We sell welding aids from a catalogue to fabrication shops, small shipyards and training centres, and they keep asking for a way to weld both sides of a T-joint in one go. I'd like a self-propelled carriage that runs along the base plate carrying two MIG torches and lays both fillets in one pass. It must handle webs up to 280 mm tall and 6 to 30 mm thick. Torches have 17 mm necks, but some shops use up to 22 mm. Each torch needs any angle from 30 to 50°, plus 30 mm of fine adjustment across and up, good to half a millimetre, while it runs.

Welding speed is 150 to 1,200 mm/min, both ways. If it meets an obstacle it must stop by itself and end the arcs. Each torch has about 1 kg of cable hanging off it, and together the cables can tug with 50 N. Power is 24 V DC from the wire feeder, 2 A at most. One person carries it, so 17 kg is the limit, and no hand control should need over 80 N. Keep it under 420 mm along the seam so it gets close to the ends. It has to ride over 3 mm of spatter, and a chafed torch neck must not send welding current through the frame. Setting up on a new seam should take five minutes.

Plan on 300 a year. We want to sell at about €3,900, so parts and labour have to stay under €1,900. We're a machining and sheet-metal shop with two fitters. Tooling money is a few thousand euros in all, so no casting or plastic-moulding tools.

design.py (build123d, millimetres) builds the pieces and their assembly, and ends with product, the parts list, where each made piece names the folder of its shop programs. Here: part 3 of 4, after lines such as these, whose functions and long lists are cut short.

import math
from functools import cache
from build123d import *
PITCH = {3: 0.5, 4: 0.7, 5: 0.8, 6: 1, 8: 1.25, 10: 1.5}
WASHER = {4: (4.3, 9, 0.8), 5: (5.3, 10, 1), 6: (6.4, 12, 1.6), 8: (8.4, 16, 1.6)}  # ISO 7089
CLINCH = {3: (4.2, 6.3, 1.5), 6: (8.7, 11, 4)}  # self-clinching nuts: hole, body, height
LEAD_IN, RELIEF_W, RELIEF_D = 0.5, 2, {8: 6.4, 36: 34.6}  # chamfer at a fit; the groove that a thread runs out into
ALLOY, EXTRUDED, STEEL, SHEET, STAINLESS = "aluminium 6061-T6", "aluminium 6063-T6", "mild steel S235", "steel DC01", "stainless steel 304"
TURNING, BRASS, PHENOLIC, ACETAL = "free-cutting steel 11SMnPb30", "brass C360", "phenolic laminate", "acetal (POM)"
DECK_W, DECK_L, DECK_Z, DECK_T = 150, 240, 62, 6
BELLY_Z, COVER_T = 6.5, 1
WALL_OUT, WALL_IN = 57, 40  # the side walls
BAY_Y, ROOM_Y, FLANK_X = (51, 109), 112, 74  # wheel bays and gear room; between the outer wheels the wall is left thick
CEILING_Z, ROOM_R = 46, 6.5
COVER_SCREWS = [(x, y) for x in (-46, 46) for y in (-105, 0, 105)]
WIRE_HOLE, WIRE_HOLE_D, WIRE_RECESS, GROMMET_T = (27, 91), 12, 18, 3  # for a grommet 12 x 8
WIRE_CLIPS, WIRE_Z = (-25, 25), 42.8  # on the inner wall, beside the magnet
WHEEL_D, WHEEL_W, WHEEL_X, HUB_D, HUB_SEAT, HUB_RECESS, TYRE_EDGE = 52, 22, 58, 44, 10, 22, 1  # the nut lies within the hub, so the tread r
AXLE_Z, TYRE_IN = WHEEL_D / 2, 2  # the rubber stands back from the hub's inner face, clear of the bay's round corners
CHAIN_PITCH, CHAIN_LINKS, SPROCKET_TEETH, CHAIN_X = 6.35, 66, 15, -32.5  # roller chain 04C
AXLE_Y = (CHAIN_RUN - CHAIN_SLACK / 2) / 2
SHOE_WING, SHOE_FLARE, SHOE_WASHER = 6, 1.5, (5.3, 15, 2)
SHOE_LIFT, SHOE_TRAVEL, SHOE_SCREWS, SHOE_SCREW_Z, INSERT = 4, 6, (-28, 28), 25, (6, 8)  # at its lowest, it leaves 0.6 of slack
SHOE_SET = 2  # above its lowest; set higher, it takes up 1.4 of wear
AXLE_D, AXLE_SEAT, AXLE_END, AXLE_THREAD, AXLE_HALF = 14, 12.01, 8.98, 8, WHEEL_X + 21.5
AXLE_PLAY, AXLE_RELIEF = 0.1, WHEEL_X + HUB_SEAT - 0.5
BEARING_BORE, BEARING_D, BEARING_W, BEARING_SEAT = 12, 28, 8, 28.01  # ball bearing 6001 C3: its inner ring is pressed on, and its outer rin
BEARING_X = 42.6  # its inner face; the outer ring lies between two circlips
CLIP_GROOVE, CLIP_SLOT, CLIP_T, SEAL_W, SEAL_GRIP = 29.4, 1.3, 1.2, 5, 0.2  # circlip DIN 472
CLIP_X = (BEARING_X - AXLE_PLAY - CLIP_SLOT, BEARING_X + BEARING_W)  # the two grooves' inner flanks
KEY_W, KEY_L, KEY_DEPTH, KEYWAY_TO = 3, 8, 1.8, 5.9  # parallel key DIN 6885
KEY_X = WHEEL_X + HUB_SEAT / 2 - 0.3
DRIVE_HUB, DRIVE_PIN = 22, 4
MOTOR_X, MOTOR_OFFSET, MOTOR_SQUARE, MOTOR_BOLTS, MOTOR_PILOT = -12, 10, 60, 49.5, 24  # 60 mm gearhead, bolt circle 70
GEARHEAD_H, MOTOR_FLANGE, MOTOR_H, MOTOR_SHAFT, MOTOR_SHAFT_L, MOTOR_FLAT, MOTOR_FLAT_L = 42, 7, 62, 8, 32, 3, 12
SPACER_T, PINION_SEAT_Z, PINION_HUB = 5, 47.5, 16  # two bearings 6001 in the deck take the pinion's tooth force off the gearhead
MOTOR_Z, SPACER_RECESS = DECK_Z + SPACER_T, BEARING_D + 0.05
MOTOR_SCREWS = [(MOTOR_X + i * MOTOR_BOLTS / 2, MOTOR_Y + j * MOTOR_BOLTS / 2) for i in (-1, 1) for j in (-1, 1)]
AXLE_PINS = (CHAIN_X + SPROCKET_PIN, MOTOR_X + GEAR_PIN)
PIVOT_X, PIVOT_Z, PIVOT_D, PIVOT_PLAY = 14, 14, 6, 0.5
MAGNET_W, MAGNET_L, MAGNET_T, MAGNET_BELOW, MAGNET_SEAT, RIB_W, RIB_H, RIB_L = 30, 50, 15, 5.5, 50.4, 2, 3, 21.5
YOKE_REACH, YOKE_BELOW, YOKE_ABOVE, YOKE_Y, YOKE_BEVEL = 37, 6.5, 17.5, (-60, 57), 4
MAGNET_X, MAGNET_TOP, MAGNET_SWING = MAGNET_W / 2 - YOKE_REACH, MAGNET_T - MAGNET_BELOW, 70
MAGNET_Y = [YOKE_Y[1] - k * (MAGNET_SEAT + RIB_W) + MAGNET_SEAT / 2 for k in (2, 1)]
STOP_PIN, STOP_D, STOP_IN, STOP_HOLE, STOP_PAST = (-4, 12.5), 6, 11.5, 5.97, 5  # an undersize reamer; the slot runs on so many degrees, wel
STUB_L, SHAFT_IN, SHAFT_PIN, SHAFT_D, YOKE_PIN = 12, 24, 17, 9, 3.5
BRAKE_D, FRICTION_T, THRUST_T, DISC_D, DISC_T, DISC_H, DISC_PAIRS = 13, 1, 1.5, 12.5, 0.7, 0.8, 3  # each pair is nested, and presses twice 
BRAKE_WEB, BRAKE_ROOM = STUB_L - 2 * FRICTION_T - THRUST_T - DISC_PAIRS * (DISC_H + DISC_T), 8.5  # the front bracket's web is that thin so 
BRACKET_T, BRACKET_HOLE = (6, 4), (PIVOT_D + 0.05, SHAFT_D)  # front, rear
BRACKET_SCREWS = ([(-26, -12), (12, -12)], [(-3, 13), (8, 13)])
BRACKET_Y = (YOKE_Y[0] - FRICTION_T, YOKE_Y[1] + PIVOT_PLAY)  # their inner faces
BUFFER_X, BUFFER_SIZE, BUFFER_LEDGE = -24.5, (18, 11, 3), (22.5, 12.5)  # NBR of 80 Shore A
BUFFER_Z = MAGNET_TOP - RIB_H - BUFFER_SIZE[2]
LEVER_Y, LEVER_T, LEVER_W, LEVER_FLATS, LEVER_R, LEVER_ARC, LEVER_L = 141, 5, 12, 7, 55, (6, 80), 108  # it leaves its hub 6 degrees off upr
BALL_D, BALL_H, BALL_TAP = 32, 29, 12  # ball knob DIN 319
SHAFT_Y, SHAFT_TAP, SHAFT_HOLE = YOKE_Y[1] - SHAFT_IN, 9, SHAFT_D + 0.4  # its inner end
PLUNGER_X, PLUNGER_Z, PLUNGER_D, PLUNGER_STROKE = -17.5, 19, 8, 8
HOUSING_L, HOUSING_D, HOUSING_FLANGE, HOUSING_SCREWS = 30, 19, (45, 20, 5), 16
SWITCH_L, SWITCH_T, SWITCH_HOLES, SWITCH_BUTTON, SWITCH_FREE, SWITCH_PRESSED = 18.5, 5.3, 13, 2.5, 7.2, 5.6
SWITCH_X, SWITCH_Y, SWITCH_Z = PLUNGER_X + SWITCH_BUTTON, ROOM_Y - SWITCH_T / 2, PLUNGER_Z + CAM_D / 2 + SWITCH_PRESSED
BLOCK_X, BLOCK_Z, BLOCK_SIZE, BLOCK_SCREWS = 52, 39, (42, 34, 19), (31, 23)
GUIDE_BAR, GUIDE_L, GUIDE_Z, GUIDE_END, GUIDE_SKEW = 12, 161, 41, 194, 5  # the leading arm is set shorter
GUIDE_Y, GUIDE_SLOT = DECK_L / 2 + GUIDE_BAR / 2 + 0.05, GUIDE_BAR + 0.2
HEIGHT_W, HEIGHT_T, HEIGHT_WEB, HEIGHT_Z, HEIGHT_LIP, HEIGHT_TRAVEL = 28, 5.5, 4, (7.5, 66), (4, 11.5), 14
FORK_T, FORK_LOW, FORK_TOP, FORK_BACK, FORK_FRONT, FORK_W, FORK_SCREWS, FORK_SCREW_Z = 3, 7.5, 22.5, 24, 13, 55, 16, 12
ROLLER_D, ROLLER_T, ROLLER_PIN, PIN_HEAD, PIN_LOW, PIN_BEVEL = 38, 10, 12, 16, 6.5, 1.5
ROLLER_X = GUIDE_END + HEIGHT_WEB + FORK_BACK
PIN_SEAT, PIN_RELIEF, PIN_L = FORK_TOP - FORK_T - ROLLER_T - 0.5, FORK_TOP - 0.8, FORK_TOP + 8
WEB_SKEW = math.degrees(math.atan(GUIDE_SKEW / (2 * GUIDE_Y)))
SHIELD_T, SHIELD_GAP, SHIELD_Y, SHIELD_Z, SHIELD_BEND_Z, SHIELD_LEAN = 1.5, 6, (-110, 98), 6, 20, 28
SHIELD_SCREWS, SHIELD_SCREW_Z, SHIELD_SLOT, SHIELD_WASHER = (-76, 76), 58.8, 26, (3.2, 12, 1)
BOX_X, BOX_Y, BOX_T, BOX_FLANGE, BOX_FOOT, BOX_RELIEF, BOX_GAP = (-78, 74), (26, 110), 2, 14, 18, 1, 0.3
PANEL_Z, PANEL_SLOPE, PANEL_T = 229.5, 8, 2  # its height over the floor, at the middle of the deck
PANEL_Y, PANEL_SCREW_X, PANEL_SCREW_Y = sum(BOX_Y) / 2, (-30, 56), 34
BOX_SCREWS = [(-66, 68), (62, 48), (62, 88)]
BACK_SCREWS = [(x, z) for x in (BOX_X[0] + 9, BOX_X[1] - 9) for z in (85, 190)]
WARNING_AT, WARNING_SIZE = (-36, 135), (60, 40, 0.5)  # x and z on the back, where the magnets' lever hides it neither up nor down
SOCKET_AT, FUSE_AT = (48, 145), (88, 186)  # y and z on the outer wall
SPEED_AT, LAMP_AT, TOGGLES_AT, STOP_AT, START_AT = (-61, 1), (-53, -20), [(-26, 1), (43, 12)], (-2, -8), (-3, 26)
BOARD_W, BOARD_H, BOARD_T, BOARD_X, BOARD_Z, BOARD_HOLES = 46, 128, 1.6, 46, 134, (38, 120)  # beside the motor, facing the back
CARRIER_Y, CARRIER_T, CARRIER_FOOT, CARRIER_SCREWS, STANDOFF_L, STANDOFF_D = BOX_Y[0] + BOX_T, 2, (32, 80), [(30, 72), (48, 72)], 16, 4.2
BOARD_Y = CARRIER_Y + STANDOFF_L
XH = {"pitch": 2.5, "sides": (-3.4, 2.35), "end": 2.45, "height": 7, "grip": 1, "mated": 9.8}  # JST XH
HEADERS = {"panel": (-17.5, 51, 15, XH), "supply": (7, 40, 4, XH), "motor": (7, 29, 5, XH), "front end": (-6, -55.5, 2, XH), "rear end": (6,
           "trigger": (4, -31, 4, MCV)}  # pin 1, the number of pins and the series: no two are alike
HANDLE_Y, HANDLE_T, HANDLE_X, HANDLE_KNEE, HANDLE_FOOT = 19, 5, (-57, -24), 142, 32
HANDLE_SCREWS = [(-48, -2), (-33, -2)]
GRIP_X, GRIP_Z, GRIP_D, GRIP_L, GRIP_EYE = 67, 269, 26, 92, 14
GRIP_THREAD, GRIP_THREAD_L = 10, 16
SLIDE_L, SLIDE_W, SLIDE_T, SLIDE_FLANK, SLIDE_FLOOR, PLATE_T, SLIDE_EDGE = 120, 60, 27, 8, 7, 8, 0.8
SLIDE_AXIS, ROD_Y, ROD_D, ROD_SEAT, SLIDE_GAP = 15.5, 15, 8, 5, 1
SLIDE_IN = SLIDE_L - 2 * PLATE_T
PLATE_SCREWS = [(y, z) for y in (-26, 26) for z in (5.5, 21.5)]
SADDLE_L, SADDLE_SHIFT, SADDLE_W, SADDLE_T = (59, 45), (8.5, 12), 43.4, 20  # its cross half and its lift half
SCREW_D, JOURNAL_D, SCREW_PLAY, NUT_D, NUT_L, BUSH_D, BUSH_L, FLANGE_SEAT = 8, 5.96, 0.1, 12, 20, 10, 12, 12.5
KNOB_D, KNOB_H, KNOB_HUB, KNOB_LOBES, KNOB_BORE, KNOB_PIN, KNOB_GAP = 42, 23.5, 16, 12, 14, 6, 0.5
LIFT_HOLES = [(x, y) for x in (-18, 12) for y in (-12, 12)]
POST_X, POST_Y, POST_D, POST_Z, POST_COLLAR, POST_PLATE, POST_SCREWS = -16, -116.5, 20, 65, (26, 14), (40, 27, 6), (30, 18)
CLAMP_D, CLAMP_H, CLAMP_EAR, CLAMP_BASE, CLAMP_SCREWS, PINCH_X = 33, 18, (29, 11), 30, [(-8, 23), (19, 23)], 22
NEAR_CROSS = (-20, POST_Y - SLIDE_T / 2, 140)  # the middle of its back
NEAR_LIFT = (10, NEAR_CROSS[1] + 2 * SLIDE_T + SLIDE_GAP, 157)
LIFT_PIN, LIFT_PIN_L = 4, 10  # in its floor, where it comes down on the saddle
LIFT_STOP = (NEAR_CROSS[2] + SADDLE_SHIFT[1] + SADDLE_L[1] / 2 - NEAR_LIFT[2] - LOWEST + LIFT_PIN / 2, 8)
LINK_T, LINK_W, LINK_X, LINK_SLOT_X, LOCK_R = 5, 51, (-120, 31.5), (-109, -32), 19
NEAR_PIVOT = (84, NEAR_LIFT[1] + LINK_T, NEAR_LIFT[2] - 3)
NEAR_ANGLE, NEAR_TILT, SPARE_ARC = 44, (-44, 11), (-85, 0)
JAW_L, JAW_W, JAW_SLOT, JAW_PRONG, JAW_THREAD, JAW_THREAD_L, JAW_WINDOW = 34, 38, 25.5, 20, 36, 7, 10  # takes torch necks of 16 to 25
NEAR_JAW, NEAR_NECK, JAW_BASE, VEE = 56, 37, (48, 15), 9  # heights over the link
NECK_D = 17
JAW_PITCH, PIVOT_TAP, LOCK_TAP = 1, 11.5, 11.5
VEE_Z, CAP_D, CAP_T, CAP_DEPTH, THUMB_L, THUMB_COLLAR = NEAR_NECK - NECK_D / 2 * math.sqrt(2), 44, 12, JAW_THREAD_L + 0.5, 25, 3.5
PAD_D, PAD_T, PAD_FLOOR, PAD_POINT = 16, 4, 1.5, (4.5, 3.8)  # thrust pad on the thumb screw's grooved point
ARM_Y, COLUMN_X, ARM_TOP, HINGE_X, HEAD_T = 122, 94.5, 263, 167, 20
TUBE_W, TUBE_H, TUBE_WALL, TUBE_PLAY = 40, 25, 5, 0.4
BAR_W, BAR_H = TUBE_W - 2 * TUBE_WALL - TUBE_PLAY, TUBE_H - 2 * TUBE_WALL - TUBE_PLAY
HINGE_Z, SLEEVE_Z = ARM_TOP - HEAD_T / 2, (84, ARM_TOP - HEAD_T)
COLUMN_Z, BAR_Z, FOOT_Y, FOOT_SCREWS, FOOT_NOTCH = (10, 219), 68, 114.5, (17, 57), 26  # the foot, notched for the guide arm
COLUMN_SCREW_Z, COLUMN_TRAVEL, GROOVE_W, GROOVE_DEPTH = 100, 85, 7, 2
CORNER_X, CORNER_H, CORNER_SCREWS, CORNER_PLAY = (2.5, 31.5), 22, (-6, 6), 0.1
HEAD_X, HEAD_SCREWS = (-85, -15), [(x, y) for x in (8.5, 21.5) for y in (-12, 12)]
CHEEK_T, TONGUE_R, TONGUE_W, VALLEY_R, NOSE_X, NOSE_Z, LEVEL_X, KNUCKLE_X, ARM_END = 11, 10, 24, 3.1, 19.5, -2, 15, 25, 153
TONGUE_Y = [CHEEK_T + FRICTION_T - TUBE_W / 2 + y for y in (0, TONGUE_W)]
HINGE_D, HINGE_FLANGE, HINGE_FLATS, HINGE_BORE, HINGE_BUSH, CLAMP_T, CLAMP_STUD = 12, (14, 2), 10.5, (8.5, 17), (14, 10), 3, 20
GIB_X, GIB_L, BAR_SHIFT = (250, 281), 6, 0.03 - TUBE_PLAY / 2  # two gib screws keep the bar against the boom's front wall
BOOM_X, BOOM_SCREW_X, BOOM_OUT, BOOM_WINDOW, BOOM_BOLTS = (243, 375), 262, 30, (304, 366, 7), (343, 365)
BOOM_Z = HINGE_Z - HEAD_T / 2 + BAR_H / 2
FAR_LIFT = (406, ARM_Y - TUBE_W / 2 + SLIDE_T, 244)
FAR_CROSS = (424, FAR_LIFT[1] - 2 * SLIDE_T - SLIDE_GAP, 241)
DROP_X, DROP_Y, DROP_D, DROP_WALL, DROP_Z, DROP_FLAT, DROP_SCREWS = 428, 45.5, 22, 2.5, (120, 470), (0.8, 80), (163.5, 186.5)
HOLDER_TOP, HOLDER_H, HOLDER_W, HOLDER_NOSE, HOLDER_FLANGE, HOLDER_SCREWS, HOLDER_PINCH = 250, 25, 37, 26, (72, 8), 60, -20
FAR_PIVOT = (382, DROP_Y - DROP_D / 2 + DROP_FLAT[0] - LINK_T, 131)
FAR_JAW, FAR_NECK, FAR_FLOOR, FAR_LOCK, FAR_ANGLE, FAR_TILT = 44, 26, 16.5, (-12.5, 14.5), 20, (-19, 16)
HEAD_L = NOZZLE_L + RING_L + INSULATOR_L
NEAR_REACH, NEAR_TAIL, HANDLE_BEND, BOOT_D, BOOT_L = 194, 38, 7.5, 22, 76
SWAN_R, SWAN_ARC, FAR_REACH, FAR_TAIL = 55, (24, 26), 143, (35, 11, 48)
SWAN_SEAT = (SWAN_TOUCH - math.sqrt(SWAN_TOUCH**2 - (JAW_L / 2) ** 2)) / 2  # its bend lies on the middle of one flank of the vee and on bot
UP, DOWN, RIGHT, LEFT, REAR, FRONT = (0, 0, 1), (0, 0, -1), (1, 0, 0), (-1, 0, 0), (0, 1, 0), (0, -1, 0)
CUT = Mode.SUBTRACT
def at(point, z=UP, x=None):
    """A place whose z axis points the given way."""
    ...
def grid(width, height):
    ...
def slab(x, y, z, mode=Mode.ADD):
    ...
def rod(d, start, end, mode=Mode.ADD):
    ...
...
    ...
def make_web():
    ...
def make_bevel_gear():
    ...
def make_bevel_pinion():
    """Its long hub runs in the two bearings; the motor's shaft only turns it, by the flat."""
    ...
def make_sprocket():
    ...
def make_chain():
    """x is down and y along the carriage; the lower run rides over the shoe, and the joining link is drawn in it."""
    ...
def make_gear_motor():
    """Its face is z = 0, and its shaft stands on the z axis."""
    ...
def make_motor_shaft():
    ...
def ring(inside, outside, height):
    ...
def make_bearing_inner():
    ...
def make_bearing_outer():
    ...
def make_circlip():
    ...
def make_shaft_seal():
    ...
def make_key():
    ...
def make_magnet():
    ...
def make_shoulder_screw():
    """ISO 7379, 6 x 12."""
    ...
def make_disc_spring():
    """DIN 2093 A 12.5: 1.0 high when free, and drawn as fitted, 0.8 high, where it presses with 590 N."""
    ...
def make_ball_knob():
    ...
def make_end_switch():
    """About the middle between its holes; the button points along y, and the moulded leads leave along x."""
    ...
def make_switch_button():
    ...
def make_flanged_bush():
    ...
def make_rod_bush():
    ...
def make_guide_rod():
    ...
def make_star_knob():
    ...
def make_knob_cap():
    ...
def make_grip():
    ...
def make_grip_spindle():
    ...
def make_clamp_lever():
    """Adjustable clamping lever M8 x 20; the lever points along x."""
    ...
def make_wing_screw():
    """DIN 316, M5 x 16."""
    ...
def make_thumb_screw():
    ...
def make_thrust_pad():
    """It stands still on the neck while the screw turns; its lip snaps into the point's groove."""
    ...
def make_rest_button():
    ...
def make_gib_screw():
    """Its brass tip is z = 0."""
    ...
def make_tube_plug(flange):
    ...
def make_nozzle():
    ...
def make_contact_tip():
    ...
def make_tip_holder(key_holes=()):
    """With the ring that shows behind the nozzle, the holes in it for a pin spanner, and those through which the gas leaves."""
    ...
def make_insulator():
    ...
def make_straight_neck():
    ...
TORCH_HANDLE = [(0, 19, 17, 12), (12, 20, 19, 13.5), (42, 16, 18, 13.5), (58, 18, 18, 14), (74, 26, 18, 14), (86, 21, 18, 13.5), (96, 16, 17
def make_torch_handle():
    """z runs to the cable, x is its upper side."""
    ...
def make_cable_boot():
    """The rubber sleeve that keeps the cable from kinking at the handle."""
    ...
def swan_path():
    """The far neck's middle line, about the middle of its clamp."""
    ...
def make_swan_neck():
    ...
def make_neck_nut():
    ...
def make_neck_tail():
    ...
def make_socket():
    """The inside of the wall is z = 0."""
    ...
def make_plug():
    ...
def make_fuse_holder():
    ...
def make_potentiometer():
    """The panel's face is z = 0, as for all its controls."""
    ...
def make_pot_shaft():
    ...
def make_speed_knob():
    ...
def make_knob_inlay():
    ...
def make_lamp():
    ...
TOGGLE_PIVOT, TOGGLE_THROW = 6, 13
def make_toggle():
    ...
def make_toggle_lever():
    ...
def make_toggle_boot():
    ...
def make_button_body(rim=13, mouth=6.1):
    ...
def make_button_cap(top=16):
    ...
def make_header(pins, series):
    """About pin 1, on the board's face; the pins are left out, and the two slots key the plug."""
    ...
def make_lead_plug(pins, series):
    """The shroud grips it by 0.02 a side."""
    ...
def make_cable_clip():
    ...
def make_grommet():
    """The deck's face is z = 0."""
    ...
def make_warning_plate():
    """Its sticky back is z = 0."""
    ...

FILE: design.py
def make_wire_clip():
    """Its sticky back is x = 0."""
    with BuildPart() as clip:
        slab((-1, 0), (-6, 6), (-6, 6))
        with BuildSketch(Plane.XZ):
            Polygon((-1, -3), (-3.8, -3), (-3.8, 3), (-1.9, 3), (-3, 2), (-3, -2), (-1, -2), align=None)
        extrude(amount=3, both=True)
    return clip.part


# ---------------------------------------------------------------- standard parts

def shank(m, length):
    turned((0, -length), (m / 2 - 0.6 * PITCH[m], -length), (m / 2, 0.6 * PITCH[m] - length), (m / 2, 0), (0, 0))


@cache
def socket_screw(m, length):
    """ISO 4762."""
    head, key = {3: (5.5, 2.5), 4: (7, 3), 5: (8.5, 4), 6: (10, 5)}[m]
    with BuildPart() as screw:
        shank(m, length)
        turned((0, 0), (head / 2, 0), (head / 2, 0.9 * m), (head / 2 - 0.08 * m, m), (0, m))
        hexagon(key, 0.45 * m, m, CUT)
    return screw.part


@cache
def button_screw(m, length):
    """ISO 7380."""
    head, key = {3: (5.7, 2), 6: (10.5, 4)}[m]
    with BuildPart() as screw:
        shank(m, length)
        turned((0, 0), (head / 2, 0), (head / 2, 0.08 * m), (0.455 * head, 0.22 * m), (0.35 * head, 0.42 * m), (0.21 * head, 0.55 * m), (0, 0.55 * m))
        hexagon(key, 0.22 * m, m, CUT)
    return screw.part


def set_screw(m, length):
    """ISO 4026."""
    with BuildPart() as screw:
        shank(m, length)
        hexagon(m / 2, -0.45 * m, 0, CUT)
    return screw.part


def stud(m, length):
    """Self-clinching, with a flush head."""
    with BuildPart() as part:
        turned((0, 0), (m / 2, 0), (m / 2, length - 0.6 * PITCH[m]), (m / 2 - 0.6 * PITCH[m], length), (0, length))
    return part.part


def nut(m, flats, height):
    with BuildPart() as part:
        hexagon(flats, 0, height)
        rod(m, 0, height, CUT)
    return part.part


def lock_nut():
    """ISO 7040, M8."""
    with BuildPart() as part:
        hexagon(13, 0, 6.8)
        turned((0, 6.8), (6.1, 6.8), (5.2, 9.2), (0, 9.2))
        rod(8, 0, 9.2, CUT)
    return part.part


@cache
def clinch_nut(m):
    """Its body stands on z = 0."""
    hole, body, height = CLINCH[m]
    with BuildPart() as part:
        turned((m / 2, -0.9), (hole / 2, -0.9), (hole / 2, 0), (body / 2, 0), (body / 2, height), (m / 2, height))
    return part.part


def heat_set_insert():
    """M5; its face is z = 0."""
    with BuildPart() as part:
        rod(INSERT[0], 0, -INSERT[1])
        bore(5, INSERT[1])
    return part.part


def dome_nut():
    """DIN 1587, M8."""
    with BuildPart() as part:
        hexagon(13, 0, 6.4)
        rod(12.3, 6.4, 9.85)
        with Locations((0, 0, 9.85)):
            Sphere(6.15)
        rod(8, 0, 9.6, CUT)
    return part.part


def washer(m):
    return ring(*WASHER[m])


def make_stop_pin():
    """ISO 8734, 6 x 16."""
    with BuildPart() as pin:
        turned((0, 0), (STOP_D / 2 - 0.3, 0), (STOP_D / 2, 1.2), (STOP_D / 2, 16), (0, 16))
        fillet(pin.edges().filter_by(GeomType.CIRCLE).sort_by(Axis.Z)[-1], 0.5)
    return pin.part


def spring_pin(d, length):
    """ISO 8752, about its middle."""
    with BuildPart() as pin:
        Cylinder(d / 2, length)
        Cylinder(0.3 * d, length, mode=CUT)
        slab((-0.06 * d, 0.06 * d), (0, d), (-length, length), CUT)
    return pin.part


# ---------------------------------------------------------------- where the pieces stand

SIDES = (-1, 1)
END = DECK_L / 2
AXLES = [at((0, s * AXLE_Y, AXLE_Z), RIGHT, DOWN) for s in SIDES]
WHEELS = [at((0, j * AXLE_Y, AXLE_Z), (i, 0, 0), DOWN) for j in SIDES for i in SIDES]
APEX, MOTOR = (MOTOR_X, AXLE_Y, AXLE_Z), Pos(MOTOR_X, AXLE_Y, MOTOR_Z)
PINION_BEARINGS = [Pos(MOTOR_X, AXLE_Y, PINION_SEAT_Z + k * BEARING_W) for k in range(2)]
SHOE_BOLTS = [at((-WALL_OUT, y, SHOE_SCREW_Z + SHOE_SET), LEFT) for y in SHOE_SCREWS]
MAGNET = Pos(PIVOT_X, 0, PIVOT_Z)
STUB = MAGNET * at((0, YOKE_Y[0], 0), FRONT)
DISC_PLACES = [STUB * at((0, 0, STUB_L - k * (DISC_H + DISC_T) - n * DISC_T - (1 - k % 2) * DISC_H), (UP, DOWN)[k % 2]) for k in reversed(range(DISC_PAIRS)) for n in (1, 0)]
RELEASE = MAGNET * at((0, 0, 0), REAR, LEFT)
BALL = RELEASE * Pos(lever_line()[2]) * Pos(0, 0, LEVER_Y)
PLUNGERS = [at((PLUNGER_X, s * END, PLUNGER_Z), (0, s, 0), RIGHT) for s in SIDES]
SWITCHES = [at((SWITCH_X, s * SWITCH_Y, SWITCH_Z), REAR, RIGHT) for s in SIDES]
BLOCKS = [at((BLOCK_X, s * END, BLOCK_Z), (0, s, 0), (-s, 0, 0)) for s in SIDES]
SHIELD_BOLTS = [at((DECK_W / 2 + SHIELD_GAP + SHIELD_T, y, SHIELD_SCREW_Z), RIGHT) for y in SHIELD_SCREWS]
GUIDES = [Pos(0, -GUIDE_Y, 0), Pos(-GUIDE_SKEW, GUIDE_Y, 0)]
HEIGHTS = [guide * at((GUIDE_END + HEIGHT_WEB, 0, GUIDE_Z), LEFT, FRONT) for guide in GUIDES]
FORK_BOLTS = [place * Pos(s * FORK_SCREWS / 2, FORK_SCREW_Z - GUIDE_Z, HEIGHT_T) for place in HEIGHTS for s in SIDES]
ROLLERS = [guide * Pos(ROLLER_X, 0, 0) for guide in GUIDES]
WEB = Pos(ROLLER_X - GUIDE_SKEW / 2, 0, 0) * Rot(0, 0, WEB_SKEW) * Pos(ROLLER_D / 2, 0, 0)
BOARD = at((BOARD_X, BOARD_Y, BOARD_Z), REAR, LEFT)
SEATS = {name: BOARD * Pos(u, v, BOARD_T) for name, (u, v, *_) in HEADERS.items()}
SOCKET, FUSE = at((BOX_X[0] + BOX_T, *SOCKET_AT), LEFT, REAR), at((BOX_X[0], *FUSE_AT), LEFT, REAR)
SPEED, LAMP, STOP, START, *TOGGLES = [PANEL.location * Pos(place) for place in (SPEED_AT, LAMP_AT, STOP_AT, START_AT, *TOGGLES_AT)]
CLIP = PANEL.location * Pos(PANEL_SCREW_X[1], PANEL_SCREW_Y)
BOX_NUTS = [*[at((x, BOX_Y[1] - 2 * BOX_T, z), FRONT) for x, z in BACK_SCREWS], *[PANEL.location * at((x, s * PANEL_SCREW_Y, -PANEL_T - BOX_T), DOWN) for s in SIDES for x in PANEL_SCREW_X]]
GRIP = at((GRIP_X, HANDLE_Y, GRIP_Z), FRONT, RIGHT)

SLIDES = [at(NEAR_CROSS, REAR, LEFT), at(NEAR_LIFT, FRONT, UP), at(FAR_CROSS, REAR, RIGHT), at(FAR_LIFT, FRONT, UP)]
END_PLATES = [slide * at((s * SLIDE_IN / 2, 0, 0), (s, 0, 0), (0, s, 0)) for slide in SLIDES for s in SIDES]
SCREWS = [slide * at((0, 0, SLIDE_AXIS), RIGHT, REAR) for slide in SLIDES]
KNOBS = [screw * Pos(0, 0, SLIDE_L / 2 + KNOB_GAP) for screw in SCREWS]
SADDLES = [at((lift[0], cross[1] + SLIDE_T + SLIDE_GAP / 2, cross[2]), REAR, x) for cross, lift, x in ((NEAR_CROSS, NEAR_LIFT, LEFT), (FAR_CROSS, FAR_LIFT, RIGHT))]
NUTS = [saddle * end for saddle in SADDLES for end in saddle_ends()]

POST = Pos(POST_X, POST_Y, 0)
PINCH = POST * at((PINCH_X, -CLAMP_EAR[1], DECK_Z + CLAMP_H / 2), FRONT)
COLUMN, HINGE, HOLDER = Pos(COLUMN_X, ARM_Y, 0), Pos(HINGE_X, ARM_Y, HINGE_Z), Pos(DROP_X, DROP_Y, HOLDER_TOP)
PIN = HINGE * at((0, -TUBE_W / 2, 0), REAR, UP)
JAWS = [at(NEAR_PIVOT, REAR, LEFT) * Rot(0, 0, NEAR_ANGLE), at(FAR_PIVOT, FRONT, RIGHT) * Rot(0, 0, FAR_ANGLE)]
PIVOTS = [jaw * at((0, 0, -LINK_T), DOWN) for jaw in JAWS]
LOCKS = [jaw * at((*lock, -LINK_T), DOWN) for jaw, lock in zip(JAWS, ((0, LOCK_R), FAR_LOCK))]
PADS = [jaw * Pos(0, 0, neck + NECK_D / 2) for jaw, neck in zip(JAWS, (NEAR_NECK, FAR_NECK))]
LINK_SCREWS = [SLIDES[1] * at((x, y, -LINK_T), DOWN) for x, y in LIFT_HOLES]
STRIP_SCREWS = [at((DROP_X, FAR_PIVOT[1], z), FRONT) for z in DROP_SCREWS]
HOLDER_BOLTS = [SLIDES[2] * at((x, y, -HOLDER_FLANGE[1]), DOWN) for x, y in HOLDER_HOLES]
HANDLE_BOLTS = [Pos(x, y, DECK_Z + HANDLE_T) for x, y in HANDLE_SCREWS]

NEAR_TORCH = JAWS[0] * at((-NEAR_REACH, 0, NEAR_NECK), RIGHT, REAR)
HANDLE = NEAR_TORCH * Pos(0, 0, NEAR_REACH + NEAR_TAIL - 6) * Rot(0, -HANDLE_BEND, 0)
SWAN = JAWS[1] * Pos(0, SWAN_SEAT, FAR_NECK)
FAR_TORCH = SWAN * at(swan_path()[0], swan_path()[4][0], UP) * Pos(0, 0, -HEAD_L)
TAIL = SWAN * at(swan_path()[3], swan_path()[4][1], UP)
WING_L = 16
WINGS = [*[block * Pos(0, 0, GUIDE_Y + GUIDE_BAR / 2 - END + WING_L) * Rot(0, 0, turn) for block, turn in zip(BLOCKS, (-30, -50))],
         COLUMN * at((BAR_H / 2 - GROOVE_DEPTH + WING_L, 0, COLUMN_SCREW_Z), RIGHT, UP) * Rot(0, 0, 45),
         Pos(BOOM_SCREW_X, ARM_Y, BOOM_Z + BAR_H / 2 - GROOVE_DEPTH + WING_L) * Rot(0, 0, 40)]


def spot(place, x=0, y=0, z=0):
    return [round(value, 3) for value in (place * Pos(x, y, z)).position]


def way(place, direction=UP, length=1):
    return [round(value * length, 4) for value in (place * Pos(direction)).position - place.position]


def over(m):
    """On top of a washer."""
    return Pos(0, 0, WASHER[m][2])


if __name__ == "__main__":
    assembly = Compound(children=[
        make_chassis(),  # Chassis-1
        Pos(*WIRE_HOLE, DECK_Z) * make_grommet(),  # Grommet-1
        *[Pos(WALL_IN, y, WIRE_Z) * make_wire_clip() for y in WIRE_CLIPS],  # Wire clip
        Pos(0, 0, BELLY_Z - COVER_T) * make_bottom_cover(),  # Bottom cover-1
        *[at((x, y, BELLY_Z - COVER_T), DOWN) * button_screw(3, 6) for x, y in COVER_SCREWS],  # Cover screw
        *[axle * make_axle() for axle in AXLES],  # Axle
        *[wheel * Pos(0, 0, BEARING_X) * make_bearing_inner() for wheel in WHEELS],  # Bearing inner ring
        *[wheel * Pos(0, 0, BEARING_X) * make_bearing_outer() for wheel in WHEELS],  # Bearing outer ring
        *[wheel * Pos(0, 0, x) * make_circlip() for x in reversed(CLIP_X) for wheel in WHEELS],  # Circlip
        *[wheel * Pos(0, 0, WALL_OUT - SEAL_W) * make_shaft_seal() for wheel in WHEELS],  # Shaft seal
        *[wheel * at((AXLE_END / 2 - KEY_DEPTH, 0, KEY_X), RIGHT, UP) * make_key() for wheel in WHEELS],  # Wheel key
        *[wheel * Pos(0, 0, WHEEL_X) * make_wheel_hub() for wheel in WHEELS],  # Wheel hub
        *[wheel * Pos(0, 0, WHEEL_X) * make_tyre() for wheel in WHEELS],  # Tyre
        *[wheel * Pos(0, 0, WHEEL_X + HUB_SEAT) * washer(8) for wheel in WHEELS],  # Wheel washer
        *[wheel * Pos(0, 0, WHEEL_X + HUB_SEAT) * over(8) * lock_nut() for wheel in WHEELS],  # Wheel nut
        *[axle * Pos(0, 0, CHAIN_X) * Rot(0, 0, turn) * make_sprocket() for axle, turn in zip(AXLES, (0, 180))],  # Sprocket
        at((CHAIN_X, 0, AXLE_Z), RIGHT, DOWN) * make_chain(),  # Chain-1
        Pos(-WALL_IN, 0, SHOE_SET) * make_chain_shoe(),  # Chain shoe-1
        *[at((-WALL_IN, y, SHOE_SCREW_Z + SHOE_SET), LEFT) * heat_set_insert() for y in SHOE_SCREWS],  # Shoe insert
        *[place * ring(*SHOE_WASHER) for place in SHOE_BOLTS],  # Shoe washer
        *[place * Pos(0, 0, SHOE_WASHER[2]) * socket_screw(5, 25) for place in SHOE_BOLTS],  # Shoe screw
        at(APEX, RIGHT, DOWN) * make_bevel_gear(),  # Bevel gear-1
        *[Pos(x, s * AXLE_Y, AXLE_Z) * spring_pin(DRIVE_PIN, 20) for x, s in ((AXLE_PINS[0], -1), (AXLE_PINS[0], 1), (AXLE_PINS[1], 1))],  # Drive pin
        MOTOR * make_gear_motor(),  # Gear motor-1
        MOTOR * make_motor_shaft(),  # Motor shaft-1
        Pos(APEX) * make_bevel_pinion(),  # Bevel pinion-1
        *[place * make_bearing_inner() for place in PINION_BEARINGS],  # Pinion bearing inner ring
        *[place * make_bearing_outer() for place in PINION_BEARINGS],  # Pinion bearing outer ring
        Pos(MOTOR_X, AXLE_Y, DECK_Z) * make_motor_spacer(),  # Motor spacer-1
        *[Pos(x, y, MOTOR_Z + GEARHEAD_H + MOTOR_FLANGE) * socket_screw(4, 60) for x, y in MOTOR_SCREWS],  # Motor screw

        MAGNET * make_yoke(),  # Yoke-1
        *[MAGNET * Pos(MAGNET_X, y, -MAGNET_BELOW) * make_magnet() for y in MAGNET_Y],  # Magnet
        MAGNET * Pos(0, BRACKET_Y[0], 0) * make_front_bracket(),  # Front magnet bracket-1
        MAGNET * Pos(0, BRACKET_Y[1], 0) * make_rear_bracket(),  # Rear magnet bracket-1
        *[at((PIVOT_X + x, BRACKET_Y[0] + y, CEILING_Z - BRACKET_T[0]), DOWN) * socket_screw(5, 16) for x, y in BRACKET_SCREWS[0]],  # Front bracket screw
        *[at((PIVOT_X + x, BRACKET_Y[1] + y, CEILING_Z - BRACKET_T[1]), DOWN) * socket_screw(4, 10) for x, y in BRACKET_SCREWS[1]],  # Bracket screw
        MAGNET * Pos(BUFFER_X, BRACKET_Y[0] + BUFFER_LEDGE[1] - BUFFER_SIZE[1] / 2 - 0.3, BUFFER_Z) * make_buffer(),  # Magnet buffer-1
        STUB * make_shoulder_screw(),  # Shoulder screw-1
        *[STUB * Pos(0, 0, z) * ring(PIVOT_D + 0.1, BRAKE_D, FRICTION_T) for z in (0, FRICTION_T + BRAKE_WEB)],  # Brake washer
        STUB * Pos(0, 0, 2 * FRICTION_T + BRAKE_WEB) * ring(PIVOT_D + 0.2, BRAKE_D, THRUST_T),  # Thrust washer-1
        *[place * make_disc_spring() for place in DISC_PLACES],  # Disc spring
        MAGNET * at((STOP_PIN[0], YOKE_Y[1] - STOP_IN, STOP_PIN[1]), REAR) * make_stop_pin(),  # Stop pin-1
        RELEASE * Pos(0, 0, SHAFT_Y) * make_magnet_shaft(),  # Magnet shaft-1
        MAGNET * Pos(0, YOKE_Y[1] - SHAFT_PIN, (YOKE_ABOVE - YOKE_BELOW) / 2) * spring_pin(YOKE_PIN, YOKE_BELOW + YOKE_ABOVE),  # Yoke pin-1
        RELEASE * Pos(0, 0, LEVER_Y) * make_release_lever(),  # Release lever-1
        RELEASE * Pos(0, 0, LEVER_Y + LEVER_T) * washer(4),  # Lever washer-1
        RELEASE * Pos(0, 0, LEVER_Y + LEVER_T) * over(4) * socket_screw(4, 8),  # Lever screw-1
        BALL * Pos(0, 0, LEVER_T) * make_ball_knob(),  # Lever knob-1
        BALL * Rot(180, 0, 0) * button_screw(6, 16),  # Knob screw-1

        *[place * make_plunger_housing() for place in PLUNGERS],  # Plunger housing
        PLUNGERS[0] * make_plunger(),  # Plunger-1
        PLUNGERS[1] * make_rear_plunger(),  # Rear plunger-1
        *[place * make_plunger_spring() for place in PLUNGERS],  # Plunger spring
        *[place * Pos(s * HOUSING_SCREWS, 0, HOUSING_FLANGE[2]) * socket_screw(5, 12) for place in PLUNGERS for s in SIDES],  # Housing screw
        *[place * make_end_switch() for place in SWITCHES],  # End switch
        *[place * make_switch_button() for place in SWITCHES],  # End switch button
        *[at((SWITCH_X + i * SWITCH_HOLES / 2, s * (ROOM_Y - SWITCH_T), SWITCH_Z), (0, -s, 0)) * socket_screw(3, 10) for s in SIDES for i in SIDES],  # Switch screw
        make_shield(),  # Spatter shield-1
        *[at((DECK_W / 2, y, SHIELD_SCREW_Z), RIGHT) * ring(3.2, 6, SHIELD_GAP) for y in SHIELD_SCREWS],  # Shield spacer
        *[place * ring(*SHIELD_WASHER) for place in SHIELD_BOLTS],  # Shield washer
        *[place * Pos(0, 0, SHIELD_WASHER[2]) * socket_screw(3, 16) for place in SHIELD_BOLTS],  # Shield screw

        *[block * make_guide_block() for block in BLOCKS],  # Guide block
        *[block * Pos(x, y, BLOCK_SIZE[2] - 4.5) * socket_screw(4, 25) for block in BLOCKS for x, y in grid(*BLOCK_SCREWS)],  # Block screw
        *[place * make_wing_screw() for place in WINGS],  # Wing screw
        *[guide * at((GUIDE_END, 0, GUIDE_Z), RIGHT, REAR) * make_guide_arm() for guide in GUIDES],  # Guide arm
        *[place * make_height_plate() for place in HEIGHTS],  # Height plate
        *[place * Rot(180, 0, 0) * washer(5) for place in HEIGHTS],  # Height washer
        *[place * Rot(180, 0, 0) * over(5) * socket_screw(5, 16) for place in HEIGHTS],  # Height screw
        *[place * make_roller_bracket() for place in ROLLERS],  # Roller bracket
        *[place * washer(4) for place in FORK_BOLTS],  # Roller bracket washer
        *[place * over(4) * socket_screw(4, 10) for place in FORK_BOLTS],  # Roller bracket screw
        *[place * make_roller_pin() for place in ROLLERS],  # Roller pin
        *[place * Pos(0, 0, PIN_SEAT + 0.05) * make_roller() for place in ROLLERS],  # Roller
        *[place * Pos(0, 0, FORK_TOP) * dome_nut() for place in ROLLERS],  # Dome nut

        make_box(),  # Control box-1
        *[Pos(x, y, DECK_Z + BOX_T) * socket_screw(4, 8) for x, y in BOX_SCREWS],  # Box screw
        make_box_back(),  # Box back-1
        at((WARNING_AT[0], BOX_Y[1], WARNING_AT[1]), REAR, LEFT) * make_warning_plate(),  # Warning plate-1
        *[place * clinch_nut(3) for place in BOX_NUTS],  # Box nut
        *[at((x, BOX_Y[1], z), REAR) * button_screw(3, 6) for x, z in BACK_SCREWS],  # Back screw
        PANEL.location * make_panel(),  # Panel-1
        *[PANEL.location * Pos(x, s * PANEL_SCREW_Y) * button_screw(3, 6) for x in PANEL_SCREW_X for s in SIDES][:3],  # Panel screw
        CLIP * make_cable_clip(),  # Cable clip-1
        CLIP * Pos(0, 0, 2.4) * button_screw(3, 10),  # Clip screw-1
        make_board_carrier(),  # Board carrier-1
        *[Pos(x, y, DECK_Z + CARRIER_T) * socket_screw(4, 8) for x, y in CARRIER_SCREWS],  # Carrier screw
        BOARD * make_board(),  # Control board-1
        *[BOARD * Pos(x, y, -STANDOFF_L) * ring(3, STANDOFF_D, STANDOFF_L) for x, y in grid(*BOARD_HOLES)],  # Standoff
        *[BOARD * Pos(x, y, BOARD_T) * button_screw(3, 6) for x, y in grid(*BOARD_HOLES)],  # Board screw
        SEATS["panel"] * make_header(*HEADERS["panel"][2:]),  # Panel header-1
        SEATS["panel"] * make_lead_plug(*HEADERS["panel"][2:]),  # Panel plug-1
        SEATS["supply"] * make_header(*HEADERS["supply"][2:]),  # Supply header-1
        SEATS["supply"] * make_lead_plug(*HEADERS["supply"][2:]),  # Supply plug-1
        SEATS["motor"] * make_header(*HEADERS["motor"][2:]),  # Motor header-1
        SEATS["motor"] * make_lead_plug(*HEADERS["motor"][2:]),  # Motor plug-1
        SEATS["front end"] * make_header(*HEADERS["front end"][2:]),  # Front end header-1
        SEATS["front end"] * make_lead_plug(*HEADERS["front end"][2:]),  # Front end plug-1
        SEATS["rear end"] * make_header(*HEADERS["rear end"][2:]),  # Rear end header-1
        SEATS["rear end"] * make_lead_plug(*HEADERS["rear end"][2:]),  # Rear end plug-1
        SEATS["trigger"] * make_header(*HEADERS["trigger"][2:]),  # Trigger header-1
        SEATS["trigger"] * make_lead_plug(*HEADERS["trigger"][2:]),  # Trigger plug-1
        SOCKET * make_socket(),  # Socket-1
        SOCKET * Pos(0, 0, BOX_T) * nut(16, 18, 2),  # Socket nut-1
        SOCKET * make_plug(),  # Plug-1
        FUSE * make_fuse_holder(),  # Fuse holder-1
        FUSE * at((0, 0, -BOX_T), DOWN) * nut(12, 14, 2.5),  # Fuse holder nut-1
        SPEED * make_potentiometer(),  # Potentiometer-1
        SPEED * make_pot_shaft(),  # Potentiometer shaft-1
        SPEED * nut(7, 10, 2),  # Potentiometer nut-1
        SPEED * make_speed_knob(),  # Speed knob-1
        SPEED * make_knob_inlay(),  # Speed knob inlay-1
        LAMP * make_lamp(),  # Lamp-1
        LAMP * at((0, 0, -PANEL_T), DOWN) * nut(8, 10, 2.5),  # Lamp nut-1
        *[place * make_toggle() for place in TOGGLES],  # Toggle switch
        *[place * Pos(0, 0, TOGGLE_PIVOT) * make_toggle_lever() for place in TOGGLES],  # Toggle lever
        *[place * make_toggle_boot() for place in TOGGLES],  # Toggle nut
        STOP * make_button_body(),  # Stop button-1
        STOP * make_button_cap(),  # Stop button cap-1
        START * make_button_body(rim=15, mouth=7.3),  # Start button-1
        START * make_button_cap(top=12),  # Start button cap-1
        *[place * at((0, 0, -PANEL_T), DOWN) * nut(16, 18, 3) for place in (STOP, START)],  # Button nut
        make_handle_arm(),  # Handle arm-1
        *[place * washer(6) for place in HANDLE_BOLTS],  # Handle washer
        *[place * over(6) * socket_screw(6, 16) for place in HANDLE_BOLTS],  # Handle screw
        GRIP * make_grip(),  # Grip-1
        GRIP * make_grip_spindle(),  # Grip spindle-1
        GRIP * at((0, 0, -HANDLE_T), DOWN) * nut(GRIP_THREAD, 16, 8.4),  # Grip nut-1

        SLIDES[0] * make_near_cross_body(),  # Near cross slide-1
        SLIDES[2] * make_far_cross_body(),  # Far cross slide-1
        *[slide * make_lift_body() for slide in SLIDES[1::2]],  # Lift slide
        SLIDES[1] * Pos(*LIFT_STOP, LIFT_PIN_L / 2) * spring_pin(LIFT_PIN, LIFT_PIN_L),  # Lift stop pin-1
        *[plate * make_end_plate() for plate in END_PLATES],  # End plate
        *[plate * Pos(x, y, PLATE_T - 3.2) * socket_screw(3, 12) for plate in END_PLATES for x, y in PLATE_SCREWS],  # End plate screw
        *[plate * Pos(0, SLIDE_AXIS) * make_flanged_bush() for plate in END_PLATES],  # Screw bush
        *[screw * Pos(s * ROD_Y, 0) * make_guide_rod() for screw in SCREWS for s in SIDES],  # Guide rod
        *[screw * make_lead_screw() for screw in SCREWS],  # Lead screw
        *[knob * make_star_knob() for knob in KNOBS],  # Star knob
        *[knob * make_knob_cap() for knob in KNOBS],  # Star knob cap
        *[knob * at((0, 0, KNOB_PIN), RIGHT) * spring_pin(2, KNOB_HUB) for knob in KNOBS],  # Knob pin
        *[saddle * make_saddle() for saddle in SADDLES],  # Saddle
        *[place * make_lead_nut() for place in NUTS],  # Lead nut
        *[place * Pos(s * ROD_Y, 0, -z) * make_rod_bush() for place, length in zip(NUTS, 2 * SADDLE_L) for z in (BUSH_L + LEAD_IN, length) for s in SIDES],  # Rod bush

        POST * Pos(0, 0, DECK_Z) * make_post_clamp(),  # Post clamp-1
        *[POST * Pos(x, y, DECK_Z + CLAMP_H - 5.5) * socket_screw(5, 20) for x, y in CLAMP_SCREWS],  # Post clamp screw
        PINCH * washer(6),  # Post pinch washer-1
        PINCH * over(6) * socket_screw(6, 25),  # Post pinch screw-1
        POST * Pos(0, 0, DECK_Z + CLAMP_H) * make_post_sleeve(),  # Post sleeve-1
        POST * Pos(0, 0, NEAR_CROSS[2] - SLIDE_W / 2) * make_post(),  # Post-1
        *[POST * at((x, y, NEAR_CROSS[2] - SLIDE_W / 2 - POST_PLATE[2]), DOWN) * socket_screw(4, 12) for x, y in grid(*POST_SCREWS)],  # Post screw
        at(NEAR_PIVOT, FRONT, RIGHT) * make_near_link(),  # Near link-1
        *[place * washer(5) for place in LINK_SCREWS],  # Near link washer
        *[place * over(5) * socket_screw(5, 12) for place in LINK_SCREWS],  # Near link screw
        JAWS[0] * make_near_jaw(),  # Near torch block-1
        JAWS[1] * make_far_jaw(),  # Far torch block-1
        *[place * washer(6) for place in PIVOTS],  # Pivot washer
        PIVOTS[0] * over(6) * socket_screw(6, 16),  # Near pivot screw-1
        PIVOTS[1] * over(6) * socket_screw(6, 16),  # Far pivot screw-1
        *[place * washer(5) for place in LOCKS],  # Lock washer
        *[place * over(5) * socket_screw(5, 16) for place in LOCKS],  # Lock screw
        JAWS[0] * Pos(0, 0, NEAR_JAW) * make_jaw_cap(),  # Near block cap-1
        JAWS[1] * Pos(0, 0, FAR_JAW) * make_jaw_cap(),  # Far block cap-1
        *[jaw * at((0, 0, height + CAP_DEPTH), DOWN) * clinch_nut(6) for jaw, height in zip(JAWS, (NEAR_JAW, FAR_JAW))],  # Cap nut
        *[pad * Pos(0, 0, PAD_FLOOR + THUMB_L) * make_thumb_screw() for pad in PADS],  # Thumb screw
        *[pad * make_thrust_pad() for pad in PADS],  # Thrust pad
        NEAR_TORCH * make_nozzle(),  # Near nozzle-1
        NEAR_TORCH * make_contact_tip(),  # Near contact tip-1
        NEAR_TORCH * make_tip_holder((0, 90, 180, 270)),  # Near tip holder-1
        NEAR_TORCH * make_insulator(),  # Near insulator-1
        NEAR_TORCH * Pos(0, 0, HEAD_L) * make_straight_neck(),  # Near neck-1
        HANDLE * make_torch_handle(),  # Torch handle-1
        HANDLE * Pos(0, 0, TORCH_HANDLE[-1][0]) * make_cable_boot(),  # Cable boot-1

        COLUMN * make_column(),  # Column-1
        *[at((COLUMN_X - BAR_H / 2, FOOT_Y, z), RIGHT) * socket_screw(5, 25) for z in FOOT_SCREWS],  # Column screw
        COLUMN * Pos(0, 0, SLEEVE_Z[1]) * make_column_sleeve(),  # Column sleeve-1
        COLUMN * Pos(0, 0, SLEEVE_Z[1]) * make_corner_block(),  # Corner block-1
        *[COLUMN * at((-TUBE_H / 2, y, SLEEVE_Z[1] - CORNER_H / 2), LEFT) * socket_screw(5, 16) for y in CORNER_SCREWS],  # Corner screw
        HINGE * make_head(),  # Head-1
        *[COLUMN * Pos(x, y, ARM_TOP - 5.5) * socket_screw(5, 25) for x, y in HEAD_SCREWS],  # Head screw
        HINGE * make_arm(),  # Arm-1
        PIN * make_hinge_pin(),  # Hinge pin-1
        *[HINGE * at((0, y, 0), inward) * Pos(0, 0, LEAD_IN) * ring(HINGE_D, *HINGE_BUSH) for y, inward in zip(TONGUE_Y, (REAR, FRONT))],  # Hinge bush
        *[HINGE * at((0, y, 0), out) * ring(HINGE_D + 0.2, 2 * TONGUE_R, FRICTION_T) for y, out in zip(TONGUE_Y, (FRONT, REAR))],  # Hinge washer
        PIN * Pos(0, 0, TUBE_W - CLAMP_T) * make_clamp_washer(),  # Clamp washer-1
        HINGE * Pos(LEVEL_X, 0, NOSE_Z) * make_rest_button(),  # Rest button-1
        HINGE * at((0, TUBE_W / 2, 0), REAR, UP) * Rot(0, 0, -6) * make_clamp_lever(),  # Clamp lever-1
        HINGE * Pos(LEVEL_X, 0, HEAD_T / 2) * set_screw(6, 10),  # Levelling screw-1
        at((BOOM_X[1], ARM_Y, BOOM_Z), RIGHT, UP) * make_boom(),  # Boom-1
        *[at((x, ARM_Y + BAR_SHIFT + BAR_W / 2, BOOM_Z), REAR) * make_gib_screw() for x in GIB_X],  # Gib screw
        Pos(FAR_LIFT) * make_slide_mount(),  # Slide mount-1
        *[at((x, ARM_Y + TUBE_W / 2 - TUBE_WALL, BOOM_Z), REAR) * stud(6, 20) for x in BOOM_BOLTS],  # Boom stud
        *[at((x, FAR_LIFT[1] + MOUNT_DEPTH, BOOM_Z), REAR) * nut(6, 10, 5.2) for x in BOOM_BOLTS],  # Boom nut

        *[SLIDES[3] * at((x, y, 7.5 - MOUNT_DEPTH), DOWN) * socket_screw(5, 20) for x, y in LIFT_HOLES],  # Mount screw
        HOLDER * make_tube_holder(),  # Tube holder-1
        *[place * washer(6) for place in HOLDER_BOLTS],  # Holder washer
        *[place * over(6) * socket_screw(6, 16) for place in HOLDER_BOLTS],  # Holder screw
        HOLDER * at((5.5 - HOLDER_W / 2, HOLDER_PINCH, -HOLDER_H / 2), LEFT) * socket_screw(5, 25),  # Holder pinch screw-1
        HOLDER * Rot(0, 0, -90) * make_drop_sleeve(),  # Drop sleeve-1
        Pos(DROP_X, DROP_Y, DROP_Z[0]) * make_drop_tube(),  # Drop tube-1
        Pos(DROP_X, DROP_Y, DROP_Z[1]) * make_tube_plug(DROP_D + 3),  # Upper tube plug-1
        at((DROP_X, DROP_Y, DROP_Z[0]), DOWN) * make_tube_plug(DROP_D - 2),  # Lower tube plug-1
        Pos(0, LINK_T, 0) * at(FAR_PIVOT, FRONT, RIGHT) * make_far_link(),  # Far link-1
        *[place * washer(5) for place in STRIP_SCREWS],  # Far link washer
        *[place * over(5) * socket_screw(5, 35) for place in STRIP_SCREWS],  # Far link screw
        *[at((DROP_X, DROP_Y + DROP_D / 2, z), REAR) * nut(5, 8, 4.7) for z in DROP_SCREWS],  # Far link nut
        FAR_TORCH * make_nozzle(),  # Far nozzle-1
        FAR_TORCH * make_contact_tip(),  # Far contact tip-1
        FAR_TORCH * make_tip_holder(),  # Far tip holder-1
        FAR_TORCH * make_insulator(),  # Far insulator-1
        SWAN * make_swan_neck(),  # Swan neck-1
        TAIL * make_neck_nut(),  # Neck nut-1
        TAIL * Pos(0, 0, FAR_TAIL[1]) * make_neck_tail(),  # Neck tail-1
        WEB * make_web(),  # Sample web-1
    ])

    def one(*names, n=1):
        return [f"{name}-{n}" for name in names]

    def some(name, last, first=1):
        return [f"{name}-{n}" for n in range(first, last + 1)]

    def lot(name, size, n):
        """The copies of the nth lot of that size."""
        return some(name, n * size, (n - 1) * size + 1)

    def made(folder, material, finish, **more):
        return {"folder": folder, "material": material, "finish": finish, **more}

    def bought(name, material, finish, grams, *threads, **more):
        return {"bought": name, "material": material, "finish": finish, "grams": grams, **({"threads": list(threads)} if threads else {}), **more}

    def standard(name, *pieces, finish="blackened steel"):
        return {piece: {"bought": name, "finish": finish} for piece in pieces}

    def thread(male, d, start, end, pitch=None):
        start, end = [list(p) if isinstance(p, tuple) else [0, 0, p] for p in (start, end)]
        return {"male": male, "d": d, "pitch": pitch or PITCH[d], "from": start, "to": end}

    SATIN, BLACK, BLUE, ZINC = "anodised aluminium", "blackened steel", "#1565b0 paint", "zinc steel"
    GEAR_MOTOR = "DC gear motor 24 V 15 W, 60 mm spur gearhead 180:1, 16.7 rpm, 4 N m, with Hall sensor"
    BEARING = "deep groove ball bearing 6001-2Z, clearance C3, 12 x 28 x 8"
    MICROSWITCH = "sealed microswitch 18.5 x 5.3, long-stroke pin plunger, normally closed, 2 A 24 V, with moulded leads"
    POT, TOGGLE = "rotary potentiometer 16 mm, 10k linear, D shaft, M7", "toggle switch M12, on-off-on, SPDT, 10 A 250 V, rubber-covered lever"
    STOP_BUTTON, START_BUTTON = "panel push button 16 mm, momentary, normally closed, 3 A", "panel push button 16 mm, momentary, normally open, 3 A"
    NEAR_GUN, FAR_GUN = "MIG torch 350 A, air-cooled, straight neck", "MIG torch neck 350 A, air-cooled, 50 degree swan neck"
    XH_PINS = {name: pins for name, (_, _, pins, series) in HEADERS.items() if series is XH}
    STAR, DIAL, GRIP_UNIT = "star knob 42, bore 6, with cap", "control knob 21, push-on for a 6 mm D shaft", "machine handle 26 x 92, M10"

    pieces = {
        "Chassis": made("chassis", ALLOY, SATIN),
        "Bottom cover": made("bottom_cover", STAINLESS, "stainless steel"),
        "Axle": made("axle", "steel C45", "steel", threads=[thread(True, AXLE_THREAD, s * AXLE_HALF, s * (AXLE_RELIEF + RELIEF_W)) for s in SIDES]),
        "Wheel hub": made("wheel_hub", TURNING, BLACK),
        "Tyre": made("tyre", "rubber NBR", "black rubber"),
        "Chain shoe": made("chain_shoe", ACETAL, "white plastic"),
        "Motor spacer": made("motor_spacer", ALLOY, SATIN),
        "Yoke": made("yoke", STEEL, ZINC),
        "Front magnet bracket": made("front_bracket", ALLOY, SATIN),
        "Rear magnet bracket": made("rear_bracket", STAINLESS, "stainless steel"),
        "Magnet buffer": made("magnet_buffer", "rubber NBR", "black rubber"),
        "Magnet shaft": made("magnet_shaft", "alloy steel 42CrMo4", BLACK),
        "Release lever": made("release_lever", "wear steel 450 HB", BLACK),
        "Plunger housing": made("plunger_housing", ALLOY, SATIN),
        "Plunger": made("plunger", BRASS, "brass"),
        "Rear plunger": made("rear_plunger", BRASS, "brass"),
        "Plunger spring": made("plunger_spring", "spring steel", "steel"),
        "Spatter shield": made("shield", "brass C260", "brass"),
        "Guide block": made("guide_block", ALLOY, SATIN),
        "Guide arm": made("guide_arm", ALLOY, SATIN),
        "Height plate": made("height_plate", ALLOY, "black anodised"),
        "Roller bracket": made("roller_bracket", SHEET, "brass"),  # zinc with a yellow passivation, which looks like brass
        "Roller pin": made("roller_pin", "steel C45", BLACK),
        "Roller": made("roller", BRASS, "brass"),
        "Control box": made("box", SHEET, BLUE),
        "Box back": made("box_back", SHEET, BLUE),
        "Panel": made("panel", SHEET, "white paint"),
        "Board carrier": made("board_carrier", "galvanised steel DX51D", ZINC),
        "Control board": made("board", "FR4", "green"),
        "Handle arm": made("handle_arm", "structural steel S355", "black paint"),
        "Near cross slide": made("near_cross_body", EXTRUDED, SATIN),
        "Far cross slide": made("far_cross_body", EXTRUDED, SATIN),
        "Lift slide": made("lift_body", EXTRUDED, SATIN),
        "End plate": made("end_plate", ALLOY, SATIN),
        "Saddle": made("saddle", ALLOY, SATIN),
        "Lead screw": made("lead_screw", "steel C45", BLACK, threads=[thread(True, SCREW_D, SCREW_PLAY - SLIDE_IN / 2, SLIDE_IN / 2 - SCREW_PLAY)]),
        "Lead nut": made("lead_nut", "phosphor bronze", "bronze", threads=[thread(False, SCREW_D, 0, -NUT_L)]),
        "Post clamp": made("post_clamp", ALLOY, SATIN),
        "Post sleeve": made("post_sleeve", PHENOLIC, "#a8503a plastic"),
        "Post": made("post", ALLOY, SATIN),
        "Near link": made("near_link", STEEL, BLACK),
        "Near torch block": made("near_jaw", ALLOY, "#5c2e24 anodised", threads=[thread(True, JAW_THREAD, NEAR_JAW + RELIEF_W, NEAR_JAW + JAW_THREAD_L, JAW_PITCH)]),
        "Far torch block": made("far_jaw", ALLOY, SATIN, threads=[thread(True, JAW_THREAD, FAR_JAW + RELIEF_W, FAR_JAW + JAW_THREAD_L, JAW_PITCH)]),
        "Near block cap": made("jaw_cap", ALLOY, "black anodised", threads=[thread(False, JAW_THREAD, 0, CAP_DEPTH - RELIEF_W, JAW_PITCH)]),
        "Far block cap": made("jaw_cap", ALLOY, SATIN, threads=[thread(False, JAW_THREAD, 0, CAP_DEPTH - RELIEF_W, JAW_PITCH)]),
        "Column": made("column", ALLOY, SATIN),
        "Column sleeve": made("column_sleeve", EXTRUDED, SATIN),
        "Corner block": made("corner_block", ALLOY, SATIN),
        "Head": made("head", ALLOY, SATIN),
        "Arm": made("arm", ALLOY, SATIN),
        "Hinge pin": made("hinge_pin", "steel C45", ZINC),
        "Clamp washer": made("clamp_washer", STAINLESS, "stainless steel"),
        "Boom": made("boom", EXTRUDED, SATIN),
        "Slide mount": made("slide_mount", ALLOY, SATIN),
        "Tube holder": made("tube_holder", ALLOY, SATIN),
        "Drop sleeve": made("drop_sleeve", PHENOLIC, "#c8603f plastic"),
        "Drop tube": made("drop_tube", ALLOY, SATIN),
        "Far link": made("far_link", ALLOY, "black anodised"),
        "Sample web": bought("flat bar 88 x 12, as the work", "aluminium", "aluminium", 1250, prop=True),

        "Gear motor": bought(GEAR_MOTOR, "steel", "black paint", 950),
        "Motor shaft": bought(GEAR_MOTOR, "steel", "steel", 14),
        "Bevel gear": bought("bevel gear module 1, 36 teeth, bore 14, cross-drilled, case-hardened", "steel 16MnCr5", BLACK, 38),
        "Bevel pinion": bought("bevel pinion module 1, 18 teeth, case-hardened, with a long hub ground to 12 k5, D bore 8", "steel 16MnCr5", BLACK, 15),
        "Sprocket": bought("sprocket 04C, 15 teeth, bore 14, cross-drilled", "steel C45", BLACK, 32),
        "Chain": bought("roller chain 04C-1, simplex, 66 pitches with its joining link", "steel", "steel", 58),
        **{f"{kind} {name} ring": bought(BEARING, "hardened bearing steel", "steel", grams) for kind in ("Bearing", "Pinion bearing") for name, grams in (("inner", 7), ("outer", 15))},
        "Circlip": bought("bore circlip DIN 472 28 x 1.2, groove 29.4 x 1.3", "spring steel", BLACK, 1.8, flexible=True),
        "Shaft seal": bought("rotary shaft seal 12 x 28 x 5, type A, nbr", "rubber", "black rubber", 4),
        "Wheel key": bought("parallel key DIN 6885 A 3 x 3 x 8", "steel C45", "steel", 0.5),
        "Drive pin": bought("spring pin 4 x 20, ISO 8752", "spring steel", BLACK, 1.2),
        "Yoke pin": bought("spring pin 3.5 x 24, ISO 8752", "spring steel", BLACK, 1.1),
        "Lift stop pin": bought("spring pin 4 x 10, ISO 8752", "spring steel", BLACK, 0.6),
        "Knob pin": bought("spring pin 2 x 16, ISO 8752", "spring steel", BLACK, 0.25),
        "Magnet": bought("neodymium block magnet N42SH, 50 x 30 x 15, 150 C", "neodymium", "nickel", 170),
        "Stop pin": bought("hardened dowel pin 6 m6 x 16, steel, ISO 8734", "hardened steel, 60 HRC", "ground steel", 3.55),
        "Brake washer": bought("friction washer 6.1 x 13 x 1, moulded brake lining", "friction lining", "dark grey plastic", 0.2),
        "Thrust washer": bought("hardened flat washer 6.2 x 13 x 1.5", "hardened steel", BLACK, 1.2),
        "Disc spring": bought("disc spring DIN 2093 A, 12.5 x 6.2 x 0.7, 660 N", "spring steel 51CrV4", BLACK, 0.51),
        "Lever knob": bought("ball knob 32 mm, M6, black", "phenolic plastic", "black plastic", 23.1, thread(False, 6, 0, BALL_TAP)),
        "Shoe washer": bought("heavy washer M5, 15 x 2, DIN 7349, zinc steel", "mild steel", ZINC, 2.43),
        "Shield washer": bought("large washer M3, 12 x 1, brass", "brass", "brass", 0.9),
        "Hinge bush": bought("wrapped composite bush 12 x 14 x 10", "steel, PTFE-lined", "bronze", 3.1),
        "Hinge washer": bought("friction washer 12.2 x 20 x 1, moulded brake lining", "friction lining", "dark grey plastic", 0.4),
        "Rest button": bought("rest button, head 8 x 2, shank 4 x 5, hardened", "hardened steel, 58 HRC", "ground steel", 1.3),
        "Gib screw": bought("set screw with brass tip M5 x 6, socket 2.5", "steel, 45H", BLACK, 0.56, thread(True, 5, 1.2, GIB_L)),
        "Thrust pad": bought("snap-on thrust pad 16 for M6, glass-filled nylon", "PA6-GF30", "black plastic", 0.7),
        **{f"{name.capitalize()} header": bought(f"shrouded header JST XH B{pins}B-XH-A, {pins} pins, 3 A", "nylon, tinned brass pins", "white plastic", 0.09 * pins) for name, pins in XH_PINS.items()},
        **{f"{name.capitalize()} plug": bought(f"keyed plug JST XHP-{pins} with crimp contacts, 3 A", "nylon", "white plastic", 0.1 * pins) for name, pins in XH_PINS.items()},
        "Trigger header": bought("shrouded header Phoenix MCV 1,5/4-G-5,08, 4 pins, 8 A 320 V", "nylon, tinned brass pins", "green plastic", 1.3),
        "Trigger plug": bought("keyed plug Phoenix MC 1,5/4-ST-5,08, 8 A 320 V", "nylon", "green plastic", 3.3),
        "Grommet": bought("rubber grommet for a 12 mm hole, 12 x 8, 3 mm panel", "rubber", "black rubber", 1.03, flexible=True),
        "Wire clip": bought("self-adhesive wire clip 12 x 12, nylon", "nylon", "white plastic", 0.3),
        "Warning plate": bought("self-adhesive plate 60 x 40 x 0.5, printed: keep the arm folded back unless the magnets hold", "aluminium", "#f2c200 paint", 3.2),
        "Shoulder screw": bought("shoulder screw 6 x 12, M5, ISO 7379, 12.9", "steel", BLACK, 6.4, thread(True, 5, 0, -9.5)),
        "End switch": bought(MICROSWITCH, "pbt", "black plastic", 1),
        "End switch button": bought(MICROSWITCH, "pbt", "red plastic", 0.02),
        "Shield spacer": bought("round spacer M3 x 6, bore 3.2, outside 6, brass", "brass", "brass", 1),
        "Wing screw": bought("wing screw M5 x 16, DIN 316, zinc steel", "steel", ZINC, 8.2, thread(True, 5, 0, -WING_L)),
        "Cable clip": bought("P-clip 8, nylon", "nylon", "white plastic", 0.8),
        "Socket": bought("GX aviation connector, 16 mm panel socket, 6 pins, 125 V, 5 A", "zinc alloy", "nickel", 11.5, thread(True, 16, 0, 11.5, 1)),
        "Socket nut": bought("panel nut M16 x 1, 2 high", "brass", "nickel", 1.4, thread(False, 16, 0, 2, 1)),
        "Plug": bought("GX aviation plug GX16-6, 6 contacts, 7 mm cable, 200 V, 5 A", "zinc alloy", "nickel", 23, thread(False, 16, 4.5, 11.6, 1)),
        "Fuse holder": bought("panel fuse holder M12 with fuse 5 x 20, T 2 A 250 V", "pbt", "black plastic", 6, thread(True, 12, 0, -10, 1)),
        "Fuse holder nut": bought("panel nut M12 x 1", "brass", "nickel", 1.2, thread(False, 12, 0, 2.5, 1)),
        "Potentiometer": bought(POT, "zinc steel", ZINC, 6.5, thread(True, 7, -PANEL_T, 4, 0.75)),
        "Potentiometer shaft": bought(POT, "aluminium", "aluminium", 1.3),
        "Potentiometer nut": bought("panel nut M7 x 0.75", "brass", "nickel", 0.8, thread(False, 7, 0, 2, 0.75)),
        "Speed knob": bought(DIAL, "ABS", "black plastic", 3),
        "Speed knob inlay": bought(DIAL, "aluminium", "aluminium", 0.4),
        "Lamp": bought("panel indicator 8 mm, red LED 2 V 10 mA", "brass", "chrome", 4, thread(True, 8, 0, -12, 0.75)),
        "Lamp nut": bought("panel nut M8 x 0.75", "brass", "nickel", 0.7, thread(False, 8, 0, 2.5, 0.75)),
        "Toggle switch": bought(TOGGLE, "thermoset plastic", "black plastic", 21, thread(True, 12, -PANEL_T, 10, 1)),
        "Toggle lever": bought(TOGGLE, "brass", "black rubber", 5.5),
